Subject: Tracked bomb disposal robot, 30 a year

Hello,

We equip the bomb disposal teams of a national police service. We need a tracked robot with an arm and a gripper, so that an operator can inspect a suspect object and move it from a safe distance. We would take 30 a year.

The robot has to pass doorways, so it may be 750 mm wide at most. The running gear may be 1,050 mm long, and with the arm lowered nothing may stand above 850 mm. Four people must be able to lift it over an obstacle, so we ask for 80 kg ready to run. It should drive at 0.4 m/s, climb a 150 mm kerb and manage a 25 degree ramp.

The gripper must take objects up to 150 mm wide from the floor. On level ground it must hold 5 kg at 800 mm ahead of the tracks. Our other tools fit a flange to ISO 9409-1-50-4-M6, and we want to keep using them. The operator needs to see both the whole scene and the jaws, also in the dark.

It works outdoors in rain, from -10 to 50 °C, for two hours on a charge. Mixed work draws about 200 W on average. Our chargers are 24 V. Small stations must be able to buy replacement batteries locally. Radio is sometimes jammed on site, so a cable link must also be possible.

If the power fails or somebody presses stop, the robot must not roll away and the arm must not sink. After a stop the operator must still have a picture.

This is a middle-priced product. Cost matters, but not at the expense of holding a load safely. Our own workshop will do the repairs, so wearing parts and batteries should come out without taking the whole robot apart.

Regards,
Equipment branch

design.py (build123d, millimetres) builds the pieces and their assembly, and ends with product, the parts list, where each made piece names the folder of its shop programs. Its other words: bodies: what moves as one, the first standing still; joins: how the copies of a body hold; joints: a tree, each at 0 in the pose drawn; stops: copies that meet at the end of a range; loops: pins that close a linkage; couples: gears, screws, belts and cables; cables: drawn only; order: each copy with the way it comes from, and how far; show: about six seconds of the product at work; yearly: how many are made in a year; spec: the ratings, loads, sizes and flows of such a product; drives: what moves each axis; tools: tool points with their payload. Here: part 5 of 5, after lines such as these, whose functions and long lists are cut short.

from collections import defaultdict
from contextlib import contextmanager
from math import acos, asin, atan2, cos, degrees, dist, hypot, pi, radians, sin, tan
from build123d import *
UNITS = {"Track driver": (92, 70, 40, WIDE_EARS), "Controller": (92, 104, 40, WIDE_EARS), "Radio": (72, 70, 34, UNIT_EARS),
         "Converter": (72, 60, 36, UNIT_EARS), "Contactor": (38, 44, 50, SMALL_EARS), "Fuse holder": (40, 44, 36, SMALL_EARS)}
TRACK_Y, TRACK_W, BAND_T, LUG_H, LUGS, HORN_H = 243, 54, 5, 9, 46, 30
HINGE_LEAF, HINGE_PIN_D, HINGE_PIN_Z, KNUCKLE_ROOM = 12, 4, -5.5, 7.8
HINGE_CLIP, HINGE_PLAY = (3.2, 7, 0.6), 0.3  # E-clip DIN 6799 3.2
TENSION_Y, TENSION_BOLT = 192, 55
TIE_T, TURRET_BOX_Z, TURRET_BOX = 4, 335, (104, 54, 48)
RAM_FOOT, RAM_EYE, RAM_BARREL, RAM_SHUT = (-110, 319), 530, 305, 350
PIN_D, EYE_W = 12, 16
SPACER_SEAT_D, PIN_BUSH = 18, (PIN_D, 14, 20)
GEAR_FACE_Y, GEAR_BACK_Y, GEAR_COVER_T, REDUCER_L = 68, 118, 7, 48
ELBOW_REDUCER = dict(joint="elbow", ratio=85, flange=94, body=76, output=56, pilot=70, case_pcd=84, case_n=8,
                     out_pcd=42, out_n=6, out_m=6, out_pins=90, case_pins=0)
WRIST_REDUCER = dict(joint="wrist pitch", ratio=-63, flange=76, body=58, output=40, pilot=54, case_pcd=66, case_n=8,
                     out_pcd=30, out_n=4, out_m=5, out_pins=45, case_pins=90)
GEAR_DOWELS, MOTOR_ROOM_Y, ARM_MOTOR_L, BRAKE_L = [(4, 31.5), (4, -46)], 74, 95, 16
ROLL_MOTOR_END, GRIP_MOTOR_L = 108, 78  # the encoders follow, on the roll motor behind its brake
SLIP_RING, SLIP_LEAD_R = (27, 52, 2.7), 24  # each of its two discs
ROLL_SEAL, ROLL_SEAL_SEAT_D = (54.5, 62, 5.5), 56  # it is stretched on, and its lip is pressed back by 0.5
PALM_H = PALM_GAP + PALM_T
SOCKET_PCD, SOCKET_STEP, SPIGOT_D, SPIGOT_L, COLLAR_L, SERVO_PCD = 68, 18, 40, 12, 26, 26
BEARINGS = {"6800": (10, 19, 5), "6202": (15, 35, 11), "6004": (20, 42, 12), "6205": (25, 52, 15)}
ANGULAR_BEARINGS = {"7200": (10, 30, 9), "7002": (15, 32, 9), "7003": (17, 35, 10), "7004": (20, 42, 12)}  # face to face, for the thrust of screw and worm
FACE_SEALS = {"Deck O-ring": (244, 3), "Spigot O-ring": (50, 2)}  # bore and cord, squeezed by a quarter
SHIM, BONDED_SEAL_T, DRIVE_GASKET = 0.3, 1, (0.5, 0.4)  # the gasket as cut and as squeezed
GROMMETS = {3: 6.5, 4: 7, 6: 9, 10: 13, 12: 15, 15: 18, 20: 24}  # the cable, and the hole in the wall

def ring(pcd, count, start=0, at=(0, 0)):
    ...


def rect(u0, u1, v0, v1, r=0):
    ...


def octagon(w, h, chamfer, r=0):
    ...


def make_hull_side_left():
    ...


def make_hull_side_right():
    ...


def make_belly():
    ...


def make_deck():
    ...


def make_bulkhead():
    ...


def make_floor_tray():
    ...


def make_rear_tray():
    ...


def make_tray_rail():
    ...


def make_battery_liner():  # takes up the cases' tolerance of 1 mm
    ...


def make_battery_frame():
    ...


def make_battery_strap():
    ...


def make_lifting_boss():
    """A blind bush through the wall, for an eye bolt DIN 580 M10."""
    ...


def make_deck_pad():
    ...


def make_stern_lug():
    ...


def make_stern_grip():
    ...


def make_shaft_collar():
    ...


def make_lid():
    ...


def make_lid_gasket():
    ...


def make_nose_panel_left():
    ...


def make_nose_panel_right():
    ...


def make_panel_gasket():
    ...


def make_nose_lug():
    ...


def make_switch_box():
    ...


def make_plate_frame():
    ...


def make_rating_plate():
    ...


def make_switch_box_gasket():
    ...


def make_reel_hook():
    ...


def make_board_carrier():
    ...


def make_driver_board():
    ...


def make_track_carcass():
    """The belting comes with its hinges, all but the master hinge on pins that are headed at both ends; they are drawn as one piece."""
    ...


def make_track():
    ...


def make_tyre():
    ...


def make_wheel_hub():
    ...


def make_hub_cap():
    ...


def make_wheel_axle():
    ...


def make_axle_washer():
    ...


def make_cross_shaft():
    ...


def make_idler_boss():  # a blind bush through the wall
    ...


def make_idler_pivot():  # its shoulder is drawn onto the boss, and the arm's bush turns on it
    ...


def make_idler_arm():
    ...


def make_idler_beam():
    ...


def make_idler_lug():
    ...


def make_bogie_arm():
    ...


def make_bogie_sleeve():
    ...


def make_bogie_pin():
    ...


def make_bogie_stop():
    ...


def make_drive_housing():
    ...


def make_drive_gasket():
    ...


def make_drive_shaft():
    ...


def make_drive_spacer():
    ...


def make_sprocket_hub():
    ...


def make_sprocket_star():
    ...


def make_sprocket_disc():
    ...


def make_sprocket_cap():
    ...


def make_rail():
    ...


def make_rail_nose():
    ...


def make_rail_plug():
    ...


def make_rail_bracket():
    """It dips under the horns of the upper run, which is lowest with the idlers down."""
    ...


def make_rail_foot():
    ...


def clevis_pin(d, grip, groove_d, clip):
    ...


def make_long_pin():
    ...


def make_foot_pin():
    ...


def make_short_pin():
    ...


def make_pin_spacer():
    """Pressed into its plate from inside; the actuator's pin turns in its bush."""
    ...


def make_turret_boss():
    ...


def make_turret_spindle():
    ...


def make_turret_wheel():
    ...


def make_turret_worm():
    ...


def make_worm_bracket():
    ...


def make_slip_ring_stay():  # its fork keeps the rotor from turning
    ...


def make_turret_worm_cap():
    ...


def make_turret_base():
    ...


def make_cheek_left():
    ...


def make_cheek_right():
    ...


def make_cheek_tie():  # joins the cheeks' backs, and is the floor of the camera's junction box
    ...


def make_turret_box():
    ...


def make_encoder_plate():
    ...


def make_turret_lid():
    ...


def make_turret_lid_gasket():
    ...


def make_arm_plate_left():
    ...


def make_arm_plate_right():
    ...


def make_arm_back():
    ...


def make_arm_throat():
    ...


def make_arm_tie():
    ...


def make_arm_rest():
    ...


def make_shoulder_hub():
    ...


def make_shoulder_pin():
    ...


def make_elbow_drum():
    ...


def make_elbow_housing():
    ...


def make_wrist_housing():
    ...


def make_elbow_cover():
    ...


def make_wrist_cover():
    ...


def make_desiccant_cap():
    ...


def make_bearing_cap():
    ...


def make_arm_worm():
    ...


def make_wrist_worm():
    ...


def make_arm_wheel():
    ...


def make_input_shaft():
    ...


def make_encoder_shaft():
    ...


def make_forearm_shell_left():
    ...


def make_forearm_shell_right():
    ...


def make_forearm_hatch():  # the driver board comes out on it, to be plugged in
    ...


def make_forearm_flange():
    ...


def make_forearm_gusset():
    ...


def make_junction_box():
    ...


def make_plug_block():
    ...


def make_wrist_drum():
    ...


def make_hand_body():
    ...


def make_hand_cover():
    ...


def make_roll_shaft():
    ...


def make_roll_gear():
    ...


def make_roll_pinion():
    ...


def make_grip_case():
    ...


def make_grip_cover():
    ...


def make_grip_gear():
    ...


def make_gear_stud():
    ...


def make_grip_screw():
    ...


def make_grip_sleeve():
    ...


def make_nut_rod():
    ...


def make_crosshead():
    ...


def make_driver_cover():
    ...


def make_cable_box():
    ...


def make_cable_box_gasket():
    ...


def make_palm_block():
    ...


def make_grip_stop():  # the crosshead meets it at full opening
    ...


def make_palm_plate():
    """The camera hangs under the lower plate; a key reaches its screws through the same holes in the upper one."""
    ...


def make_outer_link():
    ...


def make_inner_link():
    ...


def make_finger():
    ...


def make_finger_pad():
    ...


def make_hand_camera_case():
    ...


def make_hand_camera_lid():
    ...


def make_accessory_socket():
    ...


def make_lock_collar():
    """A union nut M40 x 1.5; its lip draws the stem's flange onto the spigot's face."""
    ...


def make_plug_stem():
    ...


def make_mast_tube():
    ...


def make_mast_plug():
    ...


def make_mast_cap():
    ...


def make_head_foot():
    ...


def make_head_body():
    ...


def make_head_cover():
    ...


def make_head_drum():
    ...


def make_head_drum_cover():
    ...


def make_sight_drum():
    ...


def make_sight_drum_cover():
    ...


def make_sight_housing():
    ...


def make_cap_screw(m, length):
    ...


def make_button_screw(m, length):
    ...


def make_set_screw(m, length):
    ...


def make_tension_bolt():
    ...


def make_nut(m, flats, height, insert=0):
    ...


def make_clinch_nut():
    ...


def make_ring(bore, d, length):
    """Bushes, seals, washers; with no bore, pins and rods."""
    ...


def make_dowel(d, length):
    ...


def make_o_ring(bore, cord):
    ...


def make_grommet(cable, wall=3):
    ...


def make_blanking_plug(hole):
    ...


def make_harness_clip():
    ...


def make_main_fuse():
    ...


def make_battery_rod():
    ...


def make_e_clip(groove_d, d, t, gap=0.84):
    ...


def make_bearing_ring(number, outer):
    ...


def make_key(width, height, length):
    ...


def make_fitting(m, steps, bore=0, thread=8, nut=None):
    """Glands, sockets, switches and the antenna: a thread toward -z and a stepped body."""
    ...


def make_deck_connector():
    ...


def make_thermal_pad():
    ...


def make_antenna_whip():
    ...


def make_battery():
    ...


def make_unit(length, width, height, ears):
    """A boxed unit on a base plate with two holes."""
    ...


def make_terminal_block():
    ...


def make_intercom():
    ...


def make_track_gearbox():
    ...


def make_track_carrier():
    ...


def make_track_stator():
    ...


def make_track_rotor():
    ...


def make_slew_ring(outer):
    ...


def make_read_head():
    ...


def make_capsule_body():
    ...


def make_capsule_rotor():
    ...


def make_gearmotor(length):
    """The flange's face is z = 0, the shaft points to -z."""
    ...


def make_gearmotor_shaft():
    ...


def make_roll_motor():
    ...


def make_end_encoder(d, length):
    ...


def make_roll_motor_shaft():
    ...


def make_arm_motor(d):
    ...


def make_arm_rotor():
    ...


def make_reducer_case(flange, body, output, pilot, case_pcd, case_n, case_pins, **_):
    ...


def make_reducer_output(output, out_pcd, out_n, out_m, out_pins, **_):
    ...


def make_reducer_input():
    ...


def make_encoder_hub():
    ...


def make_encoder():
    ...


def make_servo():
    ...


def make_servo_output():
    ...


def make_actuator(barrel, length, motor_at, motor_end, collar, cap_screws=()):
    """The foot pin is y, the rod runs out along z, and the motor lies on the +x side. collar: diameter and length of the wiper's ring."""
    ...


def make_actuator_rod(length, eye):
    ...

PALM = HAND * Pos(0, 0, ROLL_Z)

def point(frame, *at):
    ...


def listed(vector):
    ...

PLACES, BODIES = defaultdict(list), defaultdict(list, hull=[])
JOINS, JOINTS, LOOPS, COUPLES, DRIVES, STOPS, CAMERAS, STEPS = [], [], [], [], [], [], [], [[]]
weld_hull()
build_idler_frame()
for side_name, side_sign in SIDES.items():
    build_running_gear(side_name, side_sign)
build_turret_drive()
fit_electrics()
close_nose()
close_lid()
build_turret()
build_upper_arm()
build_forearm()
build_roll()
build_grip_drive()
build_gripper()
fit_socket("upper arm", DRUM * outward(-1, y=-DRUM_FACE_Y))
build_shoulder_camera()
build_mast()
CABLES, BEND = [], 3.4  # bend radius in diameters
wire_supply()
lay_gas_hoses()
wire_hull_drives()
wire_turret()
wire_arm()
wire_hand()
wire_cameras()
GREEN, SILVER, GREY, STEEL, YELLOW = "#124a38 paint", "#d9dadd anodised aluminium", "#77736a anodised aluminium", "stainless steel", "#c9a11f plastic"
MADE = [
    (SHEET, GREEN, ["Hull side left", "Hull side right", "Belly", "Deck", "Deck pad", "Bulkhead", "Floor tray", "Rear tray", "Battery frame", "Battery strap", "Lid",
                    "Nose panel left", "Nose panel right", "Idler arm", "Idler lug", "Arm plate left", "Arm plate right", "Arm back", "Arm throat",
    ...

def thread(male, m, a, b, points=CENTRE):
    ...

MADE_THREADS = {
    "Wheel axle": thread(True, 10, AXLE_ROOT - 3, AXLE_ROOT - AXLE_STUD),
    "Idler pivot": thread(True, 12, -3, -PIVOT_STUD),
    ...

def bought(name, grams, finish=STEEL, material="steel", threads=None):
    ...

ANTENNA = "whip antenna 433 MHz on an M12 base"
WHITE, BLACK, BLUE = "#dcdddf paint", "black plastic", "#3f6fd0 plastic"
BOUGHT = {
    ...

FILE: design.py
    "Arm plug": bought("sealed angled hybrid connector M17, 4 poles 14 A and 5 for signals, bulkhead thread M16", 35, "#d0d2cc plastic", "PA6", thread(True, 16, 0, -16)),
    "Hand plug": bought("hybrid connector M12, 4 poles 6 A and 4 for signals", 40, "#cdbf94 paint", "aluminium", thread(True, 12, 0, -8)),
    "Camera plug": bought("circular connector 4 poles 2 A, M12", 15, "#cdbf94 paint", "aluminium", thread(True, 12, 0, -6)),
    "Vent plug": bought("pressure vent plug M12, IP67", 10, threads=thread(True, 12, 0, -8)),
    "Socket insert": bought("potted connector insert 16 x 12, 12 flat contacts 2 A", 5, "#d08a2c plastic", "PBT"),
    "Plug insert": bought("potted connector insert 16 x 12, 12 sprung contacts 2 A, with face seal", 5, "#d08a2c plastic", "PBT"),
    "Antenna base": bought(ANTENNA, 40, threads=thread(True, 12, 0, -5)),
    "Antenna whip": bought(ANTENNA, 25, BLACK, "PVC"),
    "Gland M16": {"bought": "GLAND M16", "finish": "#d0d2cc plastic"},
    "Black gland": {"bought": "GLAND M12", "finish": BLACK},
    **{f"Grommet {cable}": bought(f"push-in cable grommet {cable} x {hole}", 1, "#b9b9b4 rubber", "rubber EPDM") for cable, hole in GROMMETS.items()},
    **{f"Blanking plug {hole}": bought(f"push-in blanking plug {hole}", 0.5, "#b9b9b4 rubber", "rubber EPDM") for hole in (5.5, 9)},
    **{name: {"bought": f"ORING {bore}x{cord}", "finish": "black rubber", "material": "rubber NBR"}
       for name, (bore, cord) in {**FACE_SEALS, "Shaft O-ring": (19.5, 2)}.items()},
    "Bonded seal": bought("bonded seal washer 6.7 x 11 x 1, A2 with NBR lip", 0.4, material="stainless steel 304"),
    "Harness clip": bought("bonded cable clamp 10", 2, BLACK, "PA6"),
    "Drive seal": bought("double-lip shaft seal 40 x 52 x 7", 10, "black rubber", "rubber NBR"),
    "Seal race": bought("hardened stainless seal race 35 x 40 x 9, plunge-ground", 21),
    "Thermal pad": bought("self-adhesive thermal gap pad 50 x 20 x 3.5, 5 W/m K, squeezed to 3", 9, "#8d94a6 rubber", "silicone"),
    "Pin bush": bought("wrapped plain bush 12 x 14 x 20, PTFE lined", 6, "bronze"),
    "Roll seal": bought("axial lip seal 54.5 x 62 x 6, machined to order", 4, "black rubber", "rubber NBR"),
    "Turret seal": bought("shaft seal 150 x 165 x 6, machined to order", 30, "black rubber", "rubber NBR"),
    "Pivot bush": bought("wrapped plain bush 20 x 23 x 10, PTFE lined", 8, "bronze"),
    "Link bush": bought("wrapped plain bush 6 x 8 x 10, PTFE lined", 1.6, "bronze"),
    "Link pin": bought("grooved clevis pin 6 x 49, A2", 12, material="stainless steel 304"),
    "Lever pin": bought("hardened dowel pin ISO 8734 6 x 32", 7, material="bearing steel 100Cr6"),
    "Turret stop pin": bought("hardened dowel pin ISO 8734 6 x 20", 4, material="bearing steel 100Cr6"),
    "Turret striker pin": bought("hardened dowel pin ISO 8734 8 x 32", 13, material="bearing steel 100Cr6"),
    "Roll circlip": bought("circlip DIN 471 20 x 1.2", 1, material="spring steel"),
    "Roll shim": bought("shim DIN 988 20 x 28 x 0.3, picked for 0.05 of end float", 1),
    "Grip shim": bought("shim DIN 988 8 x 14 x 0.3, picked for 0.05 of end float", 0.3),
    "Drive key": bought("parallel key DIN 6885 A 8 x 7 x 25", 10),
    "Sprocket key": bought("parallel key DIN 6885 A 8 x 7 x 36", 15),
    "Roll key": bought("parallel key DIN 6885 A 4 x 4 x 14", 2),
    "Finger washer": bought("washer ISO 7093 4.3 x 12 x 1, A2", 0.8, material="stainless steel 304"),
    **{name: {"bought": f"ISO2338 {name.split()[1]}", "finish": STEEL} for name in PLACES if name.startswith("Dowel")},
    "Wheel washer": bought("washer 8.4 x 20 x 2, A2", 4, material="stainless steel 304"),
    **{name: {"bought": standard, "finish": STEEL} for name, standard in {
        "Lock nut M10": "ISO7040 M10", "Lock nut M6": "ISO7040 M6", "Nut M6": "ISO4032 M6", "Nut M4": "ISO4032 M4", "Washer M8": "ISO7089 M8",
        "Tension bolt": f"ISO4017 M6x{TENSION_BOLT}", "Clinch nut M6": "CLINCH M6", "Battery rod": "ROD M6x180",
        "Flange pin": "ISO2338 6x12", "E-clip 9": "DIN6799 9", "E-clip 5": "DIN6799 5", "E-clip 3.2": "DIN6799 3.2"}.items()},
    **{f"Bearing {number} {race} ring": {"bought": f"BEARING {number}"} for number in BEARINGS for race in ("inner", "outer")},
    **{f"Bearing {number} {race} ring": bought(f"sealed angular contact ball bearing {number}, {bore} x {d} x {width}", grams)
       for (number, (bore, d, width)), rings in zip(ANGULAR_BEARINGS.items(), ((10, 22), (11, 19), (14, 26), (24, 44))) for race, grams in zip(("inner", "outer"), rings)},
    # Every screw goes in with medium thread lock, which also seals the holes that are tapped through; from M8 they come coated with it.
    **{name: {"bought": f"{standard} {name.split()[2].strip(',')}", "finish": STEEL}
       for kind, standard in (("Cap", "ISO4762"), ("Button", "ISO7380"), ("Set", "ISO4026")) for name in PLACES if name.startswith(f"{kind} screw")},
}


def copies(piece, shape):
    return [at * shape for at in PLACES[piece]]


if __name__ == "__main__":
    assembly = Compound(children=[
        *copies("Belly", make_belly()),  # Belly
        *copies("Battery frame", make_battery_frame()),  # Battery frame
        *copies("Bulkhead", make_bulkhead()),  # Bulkhead
        *copies("Tray rail", make_tray_rail()),  # Tray rail
        *copies("Hull side left", make_hull_side_left()),  # Hull side left
        *copies("Hull side right", make_hull_side_right()),  # Hull side right
        *copies("Deck", make_deck()),  # Deck
        *copies("Deck pad", make_deck_pad()),  # Deck pad
        *copies("Stern lug", make_stern_lug()),  # Stern lug
        *copies("Stern grip", make_stern_grip()),  # Stern grip
        *copies("Lifting boss", make_lifting_boss()),  # Lifting boss
        *copies("Idler boss", make_idler_boss()),  # Idler boss
        *copies("Idler pivot", make_idler_pivot()),  # Idler pivot
        *copies("Bogie stop", make_bogie_stop()),  # Bogie stop
        *copies("Idler beam", make_idler_beam()),  # Idler beam
        *copies("Idler lug", make_idler_lug()),  # Idler lug
        *copies("Idler arm", make_idler_arm()),  # Idler arm
        *copies("Shaft collar", make_shaft_collar()),  # Shaft collar
        *copies("Cross shaft", make_cross_shaft()),  # Cross shaft
        *copies("Drive housing", make_drive_housing()),  # Drive housing
        *copies("Drive gasket", make_drive_gasket()),  # Drive gasket
        *copies("Drive shaft", make_drive_shaft()),  # Drive shaft
        *copies("Drive spacer", make_drive_spacer()),  # Drive spacer
        *copies("Sprocket hub", make_sprocket_hub()),  # Sprocket hub
        *copies("Sprocket disc", make_sprocket_disc()),  # Sprocket disc
        *copies("Sprocket star", make_sprocket_star()),  # Sprocket star
        *copies("Axle washer", make_axle_washer()),  # Axle washer
        *copies("Sprocket cap", make_sprocket_cap()),  # Sprocket cap
        *copies("Bogie pin", make_bogie_pin()),  # Bogie pin
        *copies("Bogie arm", make_bogie_arm()),  # Bogie arm
        *copies("Bogie sleeve", make_bogie_sleeve()),  # Bogie sleeve
        *copies("Wheel hub", make_wheel_hub()),  # Wheel hub
        *copies("Tyre", make_tyre()),  # Tyre
        *copies("Wheel axle", make_wheel_axle()),  # Wheel axle
        *copies("Hub cap", make_hub_cap()),  # Hub cap
        *copies("Track", make_track()),  # Track
        *copies("Rail", make_rail()),  # Rail
        *copies("Rail nose", make_rail_nose()),  # Rail nose
        *copies("Rail plug", make_rail_plug()),  # Rail plug
        *copies("Rail bracket", make_rail_bracket()),  # Rail bracket
        *copies("Rail foot", make_rail_foot()),  # Rail foot
        *copies("Floor tray", make_floor_tray()),  # Floor tray
        *copies("Rear tray", make_rear_tray()),  # Rear tray
        *copies("Board carrier", make_board_carrier()),  # Board carrier
        *copies("Driver board", make_driver_board()),  # Driver board
        *copies("Battery liner", make_battery_liner()),  # Battery liner
        *copies("Battery strap", make_battery_strap()),  # Battery strap
        *copies("Panel gasket", make_panel_gasket()),  # Panel gasket
        *copies("Nose panel left", make_nose_panel_left()),  # Nose panel left
        *copies("Nose panel right", make_nose_panel_right()),  # Nose panel right
        *copies("Nose lug", make_nose_lug()),  # Nose lug
        *copies("Pin spacer", make_pin_spacer()),  # Pin spacer
        *copies("Long pin", make_long_pin()),  # Long pin
        *copies("Short pin", make_short_pin()),  # Short pin
        *copies("Turret boss", make_turret_boss()),  # Turret boss
        *copies("Turret spindle", make_turret_spindle()),  # Turret spindle
        *copies("Worm bracket", make_worm_bracket()),  # Worm bracket
        *copies("Turret wheel", make_turret_wheel()),  # Turret wheel
        *copies("Turret worm", make_turret_worm()),  # Turret worm
        *copies("Turret worm cap", make_turret_worm_cap()),  # Turret worm cap
        *copies("Slip ring stay", make_slip_ring_stay()),  # Slip ring stay
        *copies("Lid gasket", make_lid_gasket()),  # Lid gasket
        *copies("Lid", make_lid()),  # Lid
        *copies("Switch box gasket", make_switch_box_gasket()),  # Switch box gasket
        *copies("Switch box", make_switch_box()),  # Switch box
        *copies("Plate frame", make_plate_frame()),  # Plate frame
        *copies("Rating plate", make_rating_plate()),  # Rating plate
        *copies("Reel hook", make_reel_hook()),  # Reel hook
        *copies("Turret base", make_turret_base()),  # Turret base
        *copies("Cheek left", make_cheek_left()),  # Cheek left
        *copies("Cheek right", make_cheek_right()),  # Cheek right
        *copies("Cheek tie", make_cheek_tie()),  # Cheek tie
        *copies("Turret box", make_turret_box()),  # Turret box
        *copies("Turret lid gasket", make_turret_lid_gasket()),  # Turret lid gasket
        *copies("Turret lid", make_turret_lid()),  # Turret lid
        *copies("Foot pin", make_foot_pin()),  # Foot pin
        *copies("Arm back", make_arm_back()),  # Arm back
        *copies("Arm plate left", make_arm_plate_left()),  # Arm plate left
        *copies("Arm plate right", make_arm_plate_right()),  # Arm plate right
        *copies("Arm throat", make_arm_throat()),  # Arm throat
        *copies("Arm tie", make_arm_tie()),  # Arm tie
        *copies("Arm rest", make_arm_rest()),  # Arm rest
        *copies("Shoulder hub", make_shoulder_hub()),  # Shoulder hub
        *copies("Elbow drum", make_elbow_drum()),  # Elbow drum
        *copies("Shoulder pin", make_shoulder_pin()),  # Shoulder pin
        *copies("Encoder plate", make_encoder_plate()),  # Encoder plate
        *copies("Forearm shell right", make_forearm_shell_right()),  # Forearm shell right
        *copies("Forearm shell left", make_forearm_shell_left()),  # Forearm shell left
        *copies("Forearm flange", make_forearm_flange()),  # Forearm flange
        *copies("Forearm gusset", make_forearm_gusset()),  # Forearm gusset
        *copies("Forearm hatch", make_forearm_hatch()),  # Forearm hatch
        *copies("Junction box", make_junction_box()),  # Junction box
        *copies("Plug block", make_plug_block()),  # Plug block
        *copies("Elbow housing", make_elbow_housing()),  # Elbow housing
        *copies("Input shaft", make_input_shaft()),  # Input shaft
        *copies("Arm wheel", make_arm_wheel()),  # Arm wheel
        *copies("Arm worm", make_arm_worm()),  # Arm worm
        *copies("Wrist worm", make_wrist_worm()),  # Wrist worm
        *copies("Bearing cap", make_bearing_cap()),  # Bearing cap
        *copies("Elbow cover", make_elbow_cover()),  # Elbow cover
        *copies("Wrist housing", make_wrist_housing()),  # Wrist housing
        *copies("Wrist cover", make_wrist_cover()),  # Wrist cover
        *copies("Desiccant cap", make_desiccant_cap()),  # Desiccant cap
        *copies("Encoder shaft", make_encoder_shaft()),  # Encoder shaft
        *copies("Wrist drum", make_wrist_drum()),  # Wrist drum
        *copies("Hand body", make_hand_body()),  # Hand body
        *copies("Roll pinion", make_roll_pinion()),  # Roll pinion
        *copies("Hand cover", make_hand_cover()),  # Hand cover
        *copies("Roll shaft", make_roll_shaft()),  # Roll shaft
        *copies("Roll gear", make_roll_gear()),  # Roll gear
        *copies("Grip case", make_grip_case()),  # Grip case
        *copies("Grip gear", make_grip_gear()),  # Grip gear
        *copies("Gear stud", make_gear_stud()),  # Gear stud
        *copies("Grip screw", make_grip_screw()),  # Grip screw
        *copies("Grip sleeve", make_grip_sleeve()),  # Grip sleeve
        *copies("Grip cover", make_grip_cover()),  # Grip cover
        *copies("Driver cover", make_driver_cover()),  # Driver cover
        *copies("Cable box", make_cable_box()),  # Cable box
        *copies("Cable box gasket", make_cable_box_gasket()),  # Cable box gasket
        *copies("Palm block", make_palm_block()),  # Palm block
        *copies("Crosshead", make_crosshead()),  # Crosshead
        *copies("Nut rod", make_nut_rod()),  # Nut rod
        *copies("Inner link", make_inner_link()),  # Inner link
        *copies("Outer link", make_outer_link()),  # Outer link
        *copies("Palm plate", make_palm_plate()),  # Palm plate
        *copies("Grip stop", make_grip_stop()),  # Grip stop
        *copies("Hand camera case", make_hand_camera_case()),  # Hand camera case
        *copies("Hand camera lid", make_hand_camera_lid()),  # Hand camera lid
        *copies("Finger", make_finger()),  # Finger
        *copies("Finger pad", make_finger_pad()),  # Finger pad
        *copies("Accessory socket", make_accessory_socket()),  # Accessory socket
        *copies("Sight housing", make_sight_housing()),  # Sight housing
        *copies("Lock collar", make_lock_collar()),  # Lock collar
        *copies("Plug stem", make_plug_stem()),  # Plug stem
        *copies("Sight drum", make_sight_drum()),  # Sight drum
        *copies("Sight drum cover", make_sight_drum_cover()),  # Sight drum cover
        *copies("Mast tube", make_mast_tube()),  # Mast tube
        *copies("Mast plug", make_mast_plug()),  # Mast plug
        *copies("Mast cap", make_mast_cap()),  # Mast cap
        *copies("Head foot", make_head_foot()),  # Head foot
        *copies("Head body", make_head_body()),  # Head body
        *copies("Head cover", make_head_cover()),  # Head cover
        *copies("Head drum", make_head_drum()),  # Head drum
        *copies("Head drum cover", make_head_drum_cover()),  # Head drum cover
        *copies("Pivot bush", make_ring(20.04, 23, 10)),  # Pivot bush
        *copies("Nut M6", make_nut(6, 10, 5.2)),  # Nut M6
        *copies("Tension bolt", make_tension_bolt()),  # Tension bolt
        *copies("Shaft O-ring", make_o_ring(19.5, 2)),  # Shaft O-ring
        *copies("Track gearbox", make_track_gearbox()),  # Track gearbox
        *copies("Track planet carrier", make_track_carrier()),  # Track planet carrier
        *copies("Track motor stator", make_track_stator()),  # Track motor stator
        *copies("Track motor rotor", make_track_rotor()),  # Track motor rotor
        *copies("Track brake", make_ring(12.2, 70, 22)),  # Track brake
        *copies("Track encoder", make_ring(12.2, 40, 14)),  # Track encoder
        *copies("Drive seal", make_ring(40, 52, 7)),  # Drive seal
        *copies("Drive key", make_key(8, 7, 25)),  # Drive key
        *copies("Sprocket key", make_key(8, 7, 36)),  # Sprocket key
        *copies("Seal race", make_ring(35, 40, 9)),  # Seal race
        *copies("Track carcass", make_track_carcass()),  # Track carcass
        *copies("Track hinge pin", clevis_pin(HINGE_PIN_D, TRACK_W + HINGE_PLAY, HINGE_CLIP[0], HINGE_CLIP[2])),  # Track hinge pin
        *copies("E-clip 3.2", make_e_clip(*HINGE_CLIP)),  # E-clip 3.2
        *copies("Pin bush", make_ring(*PIN_BUSH)),  # Pin bush
        *copies("Clinch nut M6", make_clinch_nut()),  # Clinch nut M6
        *copies("Thermal pad", make_thermal_pad()),  # Thermal pad
        *copies("Grommet 6", make_grommet(6)),  # Grommet 6
        *copies("Bonded seal", make_ring(6.7, 11, BONDED_SEAL_T)),  # Bonded seal
        *copies("Wheel washer", make_ring(8.4, 20, 2)),  # Wheel washer
        *copies("Lock nut M10", make_nut(10, 16, 8.4, 3)),  # Lock nut M10
        *copies("Track driver", make_unit(*UNITS["Track driver"])),  # Track driver
        *copies("Controller", make_unit(*UNITS["Controller"])),  # Controller
        *copies("Radio", make_unit(*UNITS["Radio"])),  # Radio
        *copies("Converter", make_unit(*UNITS["Converter"])),  # Converter
        *copies("Contactor", make_unit(*UNITS["Contactor"])),  # Contactor
        *copies("Fuse holder", make_unit(*UNITS["Fuse holder"])),  # Fuse holder
        *copies("Battery", make_battery()),  # Battery
        *copies("Battery rod", make_battery_rod()),  # Battery rod
        *copies("Lock nut M6", make_nut(6, 10, 5.2, 1.8)),  # Lock nut M6
        *copies("Main fuse", make_main_fuse()),  # Main fuse
        *copies("Deck connector", make_deck_connector()),  # Deck connector
        *copies("Nose actuator", make_actuator(rect(-17, 17, -17, 17, 16), 165, 44, 124, (28, 12))),  # Nose actuator
        *copies("Nose actuator rod", make_actuator_rod(165, 19.8)),  # Nose actuator rod
        *copies("E-clip 9", make_e_clip(9, 18.5, 1.1)),  # E-clip 9
        *copies("Black gland", make_fitting(12, [(12.2, 5.5), (16.7, 17), (14, 22)], bore=6.5, nut=15)),  # Black gland
        *copies("Grommet 4", make_grommet(4, TIE_T)),  # Grommet 4
        *copies("Intercom", make_intercom()),  # Intercom
        *copies("Deck O-ring", make_o_ring(*FACE_SEALS["Deck O-ring"])),  # Deck O-ring
        *copies("Slew bearing outer ring", make_slew_ring(True)),  # Slew bearing outer ring
        *copies("Slew bearing inner ring", make_slew_ring(False)),  # Slew bearing inner ring
        *copies("Turret seal", make_ring(150, 165.2, 6)),  # Turret seal
        *copies("Turret encoder ring", make_ring(62.1, 74, 8)),  # Turret encoder ring
        *copies("Turret encoder head", make_read_head()),  # Turret encoder head
        *copies("Turret striker pin", make_ring(0, 8, 32)),  # Turret striker pin
        *copies("Turret stop pin", make_ring(0, 6, 20)),  # Turret stop pin
        *copies("Turret gearmotor", make_gearmotor(97)),  # Turret gearmotor
        *copies("Turret gearmotor shaft", make_gearmotor_shaft()),  # Turret gearmotor shaft
        *copies("Turret slip ring body", make_capsule_body()),  # Turret slip ring body
        *copies("Turret slip ring rotor", make_capsule_rotor()),  # Turret slip ring rotor

        *copies("Grommet 20", make_grommet(20)),  # Grommet 20
        *copies("Main switch", make_fitting(12, [(26, 1.5), (12, 10), (6, 24)], thread=12, nut=16)),  # Main switch
        *copies("Emergency stop button", make_fitting(16, [(26, 5), (20, 17), (40, 28)], thread=20)),  # Emergency stop button
        *copies("Antenna base", make_fitting(12, [(28, 1.5), (14, 14), (10, 40)], thread=5, nut=16)),  # Antenna base
        *copies("Antenna whip", make_antenna_whip()),  # Antenna whip
        *copies("Spigot O-ring", make_o_ring(*FACE_SEALS["Spigot O-ring"])),  # Spigot O-ring
        *copies("Vent plug", make_fitting(12, [(13, 6)], nut=17)),  # Vent plug
        *copies("Gland M16", make_fitting(16, [(15.2, 5.5), (21.2, 20), (18, 25)], bore=10, nut=19)),  # Gland M16
        *copies("Shoulder actuator", make_actuator(octagon(46, 46, 9, 3), RAM_BARREL + 2, 47, 134, (27, 2), ring(42, 4, 45))),  # Shoulder actuator
        *copies("Shoulder actuator rod", make_actuator_rod(RAM_SHUT - 30, EYE_W)),  # Shoulder actuator rod
        *copies("Joint encoder hub", make_encoder_hub()),  # Joint encoder hub
        *copies("Joint encoder", make_encoder()),  # Joint encoder
        *copies("Arm plug", make_fitting(16, [(24, 6), (22, 28)], thread=16)),  # Arm plug
        *copies("Arm connector", make_fitting(12, [(17, 36)], thread=4)),  # Arm connector
        *copies("Harness clip", make_harness_clip()),  # Harness clip
        *copies("Grommet 15", make_grommet(15)),  # Grommet 15
        *copies("Terminal block", make_terminal_block()),  # Terminal block
        *copies("Grommet 12", make_grommet(12)),  # Grommet 12
        *copies("Hand plug", make_fitting(12, [(23, 12), (19, 44), (22, 52)])),  # Hand plug
        *copies("Arm motor stator", make_arm_motor(35)),  # Arm motor stator
        *copies("Arm motor rotor", make_arm_rotor()),  # Arm motor rotor
        *copies("Arm motor brake", make_ring(4.1, 30, BRAKE_L)),  # Arm motor brake
        *copies("Elbow motor stator", make_arm_motor(40)),  # Elbow motor stator
        *copies("Elbow motor rotor", make_arm_rotor()),  # Elbow motor rotor
        *copies("Elbow motor brake", make_ring(4.1, 30, BRAKE_L)),  # Elbow motor brake
        *copies("Grommet 3", make_grommet(3, GEAR_COVER_T)),  # Grommet 3
        *copies("Elbow reducer case", make_reducer_case(**ELBOW_REDUCER)),  # Elbow reducer case
        *copies("Elbow reducer output", make_reducer_output(**ELBOW_REDUCER)),  # Elbow reducer output
        *copies("Elbow reducer input", make_reducer_input()),  # Elbow reducer input
        *copies("Wrist reducer case", make_reducer_case(**WRIST_REDUCER)),  # Wrist reducer case
        *copies("Wrist reducer output", make_reducer_output(**WRIST_REDUCER)),  # Wrist reducer output
        *copies("Wrist reducer input", make_reducer_input()),  # Wrist reducer input
        *copies("Roll gearmotor", make_roll_motor()),  # Roll gearmotor
        *copies("Roll gearmotor shaft", make_roll_motor_shaft()),  # Roll gearmotor shaft
        *copies("Roll encoder", make_end_encoder(42, 27)),  # Roll encoder
        *copies("Roll brake", make_end_encoder(42, BRAKE_L)),  # Roll brake
        *copies("Roll seal", make_ring(*ROLL_SEAL)),  # Roll seal
        *copies("Blanking plug 9", make_blanking_plug(9)),  # Blanking plug 9
        *copies("Slip ring stator", make_ring(*SLIP_RING)),  # Slip ring stator
        *copies("Slip ring rotor", make_ring(*SLIP_RING)),  # Slip ring rotor
        *copies("Roll key", make_key(4, 4, 14)),  # Roll key
        *copies("Roll shim", make_ring(20.1, 28, SHIM)),  # Roll shim
        *copies("Roll circlip", make_e_clip(19, 24.2, 1.2, gap=0.15)),  # Roll circlip
        *copies("Grip gearmotor", make_gearmotor(GRIP_MOTOR_L)),  # Grip gearmotor
        *copies("Grip gearmotor shaft", make_gearmotor_shaft()),  # Grip gearmotor shaft
        *copies("Grip encoder", make_end_encoder(44, 13)),  # Grip encoder
        *copies("Blanking plug 5.5", make_blanking_plug(5.5)),  # Blanking plug 5.5
        *copies("Washer M8", make_ring(8.4, 16, 1.6)),  # Washer M8
        *copies("Grip shim", make_ring(8.1, 14, SHIM)),  # Grip shim
        *copies("Grommet 10", make_grommet(10)),  # Grommet 10
        *copies("Flange pin", make_ring(0, 6, 12)),  # Flange pin
        *copies("Link bush", make_ring(6, 8, 10)),  # Link bush
        *copies("Lever pin", make_ring(0, 6, 32)),  # Lever pin
        *copies("Camera module", make_ring(0, 16, 30)),  # Camera module
        *copies("LED lamp", make_ring(0, 8, 4)),  # LED lamp
        *copies("Camera plug", make_fitting(12, [(17, 12), (14, 38), (16, 46)], thread=6)),  # Camera plug
        *copies("Link pin", clevis_pin(6, 2 * PALM_H + 0.3, 5, 0.7)),  # Link pin
        *copies("E-clip 5", make_e_clip(5, 11, 0.7)),  # E-clip 5
        *copies("Socket insert", make_ring(0, 16, SPIGOT_L)),  # Socket insert
        *copies("Plug insert", make_ring(0, 16, SPIGOT_L)),  # Plug insert
        *copies("Finger washer", make_ring(4.3, 12, 1)),  # Finger washer
        *copies("Nut M4", make_nut(4, 7, 3.2)),  # Nut M4
        *copies("Dowel 4x16", make_dowel(4, 16)),  # Dowel 4x16
        *copies("Dowel 5x16", make_dowel(5, 16)),  # Dowel 5x16
        *copies("Dowel 6x16", make_dowel(6, 16)),  # Dowel 6x16
        *copies("Dowel 6x20", make_dowel(6, 20)),  # Dowel 6x20
        *copies("Dowel 6x30", make_dowel(6, 30)),  # Dowel 6x30
        *copies("Camera servo", make_servo()),  # Camera servo
        *copies("Camera servo output", make_servo_output()),  # Camera servo output
        *copies("Zoom camera", make_ring(0, 34, 70)),  # Zoom camera
        *copies("Bearing 7002 inner ring", make_bearing_ring("7002", False)),  # Bearing 7002 inner ring
        *copies("Bearing 7002 outer ring", make_bearing_ring("7002", True)),  # Bearing 7002 outer ring
        *copies("Bearing 6004 inner ring", make_bearing_ring("6004", False)),  # Bearing 6004 inner ring
        *copies("Bearing 6004 outer ring", make_bearing_ring("6004", True)),  # Bearing 6004 outer ring
        *copies("Bearing 6202 inner ring", make_bearing_ring("6202", False)),  # Bearing 6202 inner ring
        *copies("Bearing 6202 outer ring", make_bearing_ring("6202", True)),  # Bearing 6202 outer ring
        *copies("Bearing 6205 inner ring", make_bearing_ring("6205", False)),  # Bearing 6205 inner ring
        *copies("Bearing 6205 outer ring", make_bearing_ring("6205", True)),  # Bearing 6205 outer ring
        *copies("Bearing 6800 inner ring", make_bearing_ring("6800", False)),  # Bearing 6800 inner ring
        *copies("Bearing 6800 outer ring", make_bearing_ring("6800", True)),  # Bearing 6800 outer ring
        *copies("Bearing 7003 inner ring", make_bearing_ring("7003", False)),  # Bearing 7003 inner ring
        *copies("Bearing 7003 outer ring", make_bearing_ring("7003", True)),  # Bearing 7003 outer ring
        *copies("Bearing 7004 inner ring", make_bearing_ring("7004", False)),  # Bearing 7004 inner ring
        *copies("Bearing 7004 outer ring", make_bearing_ring("7004", True)),  # Bearing 7004 outer ring
        *copies("Bearing 7200 inner ring", make_bearing_ring("7200", False)),  # Bearing 7200 inner ring
        *copies("Bearing 7200 outer ring", make_bearing_ring("7200", True)),  # Bearing 7200 outer ring
        *copies("Button screw M10x20, thread lock", make_button_screw(10, 20)),  # Button screw M10x20, thread lock
        *copies("Button screw M3x10", make_button_screw(3, 10)),  # Button screw M3x10
        *copies("Button screw M3x6", make_button_screw(3, 6)),  # Button screw M3x6
        *copies("Button screw M3x5", make_button_screw(3, 5)),  # Button screw M3x5
        *copies("Button screw M3x8", make_button_screw(3, 8)),  # Button screw M3x8
        *copies("Button screw M4x10", make_button_screw(4, 10)),  # Button screw M4x10
        *copies("Button screw M4x12", make_button_screw(4, 12)),  # Button screw M4x12
        *copies("Button screw M4x16", make_button_screw(4, 16)),  # Button screw M4x16
        *copies("Button screw M4x8", make_button_screw(4, 8)),  # Button screw M4x8
        *copies("Button screw M5x12", make_button_screw(5, 12)),  # Button screw M5x12
        *copies("Button screw M5x35", make_button_screw(5, 35)),  # Button screw M5x35
        *copies("Button screw M6x12", make_button_screw(6, 12)),  # Button screw M6x12
        *copies("Button screw M6x25", make_button_screw(6, 25)),  # Button screw M6x25
        *copies("Button screw M8x16, thread lock", make_button_screw(8, 16)),  # Button screw M8x16, thread lock
        *copies("Cap screw M3x10", make_cap_screw(3, 10)),  # Cap screw M3x10
        *copies("Cap screw M3x12", make_cap_screw(3, 12)),  # Cap screw M3x12
        *copies("Cap screw M3x16", make_cap_screw(3, 16)),  # Cap screw M3x16
        *copies("Cap screw M3x20", make_cap_screw(3, 20)),  # Cap screw M3x20
        *copies("Cap screw M3x25", make_cap_screw(3, 25)),  # Cap screw M3x25
        *copies("Cap screw M3x30", make_cap_screw(3, 30)),  # Cap screw M3x30
        *copies("Cap screw M4x10", make_cap_screw(4, 10)),  # Cap screw M4x10
        *copies("Cap screw M4x12", make_cap_screw(4, 12)),  # Cap screw M4x12
        *copies("Cap screw M4x16", make_cap_screw(4, 16)),  # Cap screw M4x16
        *copies("Cap screw M4x20", make_cap_screw(4, 20)),  # Cap screw M4x20
        *copies("Cap screw M4x25", make_cap_screw(4, 25)),  # Cap screw M4x25
        *copies("Cap screw M4x8", make_cap_screw(4, 8)),  # Cap screw M4x8
        *copies("Cap screw M5x16", make_cap_screw(5, 16)),  # Cap screw M5x16
        *copies("Cap screw M5x20", make_cap_screw(5, 20)),  # Cap screw M5x20
        *copies("Cap screw M5x25", make_cap_screw(5, 25)),  # Cap screw M5x25
        *copies("Cap screw M5x65", make_cap_screw(5, 65)),  # Cap screw M5x65
        *copies("Cap screw M6x12", make_cap_screw(6, 12)),  # Cap screw M6x12
        *copies("Cap screw M6x16", make_cap_screw(6, 16)),  # Cap screw M6x16
        *copies("Cap screw M6x20", make_cap_screw(6, 20)),  # Cap screw M6x20
        *copies("Cap screw M6x25", make_cap_screw(6, 25)),  # Cap screw M6x25
        *copies("Set screw M3x4", make_set_screw(3, 4)),  # Set screw M3x4
        *copies("Set screw M4x6", make_set_screw(4, 6)),  # Set screw M4x6
        *copies("Set screw M6x6", make_set_screw(6, 6)),  # Set screw M6x6
        *copies("Set screw M8x12, thread lock", make_set_screw(8, 12)),  # Set screw M8x12, thread lock
    ])

product = {
    "name": "Tracked bomb disposal robot",
    "yearly": 30,
    "pieces": {
        **{name: {"folder": name.lower().replace(" ", "_"), "material": material, "finish": finish,
                  **({"threads": MADE_THREADS[name]} if name in MADE_THREADS else {})} for material, finish, names in MADE for name in names},
        **BOUGHT,
    },
    "bodies": dict(BODIES),
    "joins": JOINS,  # welds are TIG seams; polyurethane is bonded to its hubs, lenses and lamps are sealed in; covers with no gasket get flange sealant
    "joints": JOINTS,
    "stops": STOPS,
    "loops": LOOPS,
    "couples": COUPLES,
    "drives": DRIVES,
    "tools": [{"on": "Finger-1", "at": listed(point(PALM, -330, 0, 0)), "payload_kg": 5}],
    # Rails. 24 V, 50 A: two 12 V 20 Ah batteries with the main fuse in the link between them, two-pole contactor, both track drivers.
    #   24 V from the contactor through the fuse holder, each on its own lead: 5 A to board 1, 10 A to board 2, 7.5 A to board 3, 15 A to the arm.
    #   24 V, 3 A: its own fuse, its own core in the power harness and two of the slip ring's 2 A rings, to the upper arm's accessory connector.
    #   24 V, 5 A: fuse holder, main switch, converter. 12 V 5 A and 5 V 3 A: converter to controller, radio, intercom, cameras, their servos and lamps.
    #   The converter's plus is a 3 mm lead from the main switch's output; its minus goes back to the fuse holder's stud.
    #   3.3 V, 0.5 A: each driver board's own regulator, for its processor and its motors' encoders. The joint encoders take 24 V and CAN from it.
    #   The left deck connector charges, through a 10 A fuse; the right takes the tether. Two hoses lead the batteries' gas out at the stern.
    # Stop. Behind the main switch, the stop button and the controller's watchdog relay lie in series with the contactor's coil.
    #   The brakes of tracks, elbow, wrist pitch and wrist roll close without current; the turret's slow worm and the screws hold the rest, and the cameras stay on.
    # Tracks. One 30 A driver each: 8 mm cable to the motor, 3 mm cables to its brake and its encoder; CAN from the controller.
    # Driver boards, on CAN: two bridges of 40 milliohms, limited to 8.6 A and cooled through a pad into the metal behind, and two brake outputs.
    #   They hold each drive to its peak, and the controller holds the arm's sum to 15 A. A motor's cable carries its encoder's cores too.
    #   1: nose actuator, 3 A, and its potentiometer. 2: shoulder actuator, 6 A, and shoulder encoder. 3: turret motor, 3.3 A, and read head.
    #   4, on the forearm's hatch, fed at both plugs: elbow motor, 7 A, wrist motor, 4 A, their brakes and their joint encoders.
    #   5, under the hand: roll motor, 1.2 A, and grip motor, 3.3 A, with their absolute encoders, and the roll motor's brake.
    # Arm. All leads to the turret pass the slip ring in its spindle. Two 10 mm harnesses (power; CAN, video and 12 V) run up the upper arm to its plug;
    #   then a 12 mm conduit round the elbow to the junction box, a 10 mm loop to the cable box, and a lead over the slip ring to the hand camera.
    # Cameras. One lead from the controller to each socket, over its pair of inserts, and on through the hollow servos, which it feeds, to camera and lamps.
    "cables": CABLES,
    "order": STEPS[0],
    "show": [
        {"move": {"left track": 360, "right track": 360, "turret": 16, "camera pan": 50}, "seconds": 1.5},
        {"move": {"shoulder": -32, "elbow": -28, "wrist pitch": 30, "grip": 10, "camera tilt": -20, "sight tilt": -15}, "seconds": 1.5},
        {"move": {"grip": -3}, "seconds": 0.7},
        {"move": {"shoulder": 10, "elbow": -10, "wrist pitch": 0, "wrist roll": 90, "camera tilt": 0, "sight tilt": 10}, "seconds": 1.5},
        {"move": {"turret": 70, "wrist roll": 0, "camera pan": 100, "left track": 0, "right track": 0}, "seconds": 1.5},
    ],
    "spec": {"grams": 80000, "volts": 24, "watts": 200, "run_hours": 2, "use": "outdoor", "celsius": [-10, 50]},
}
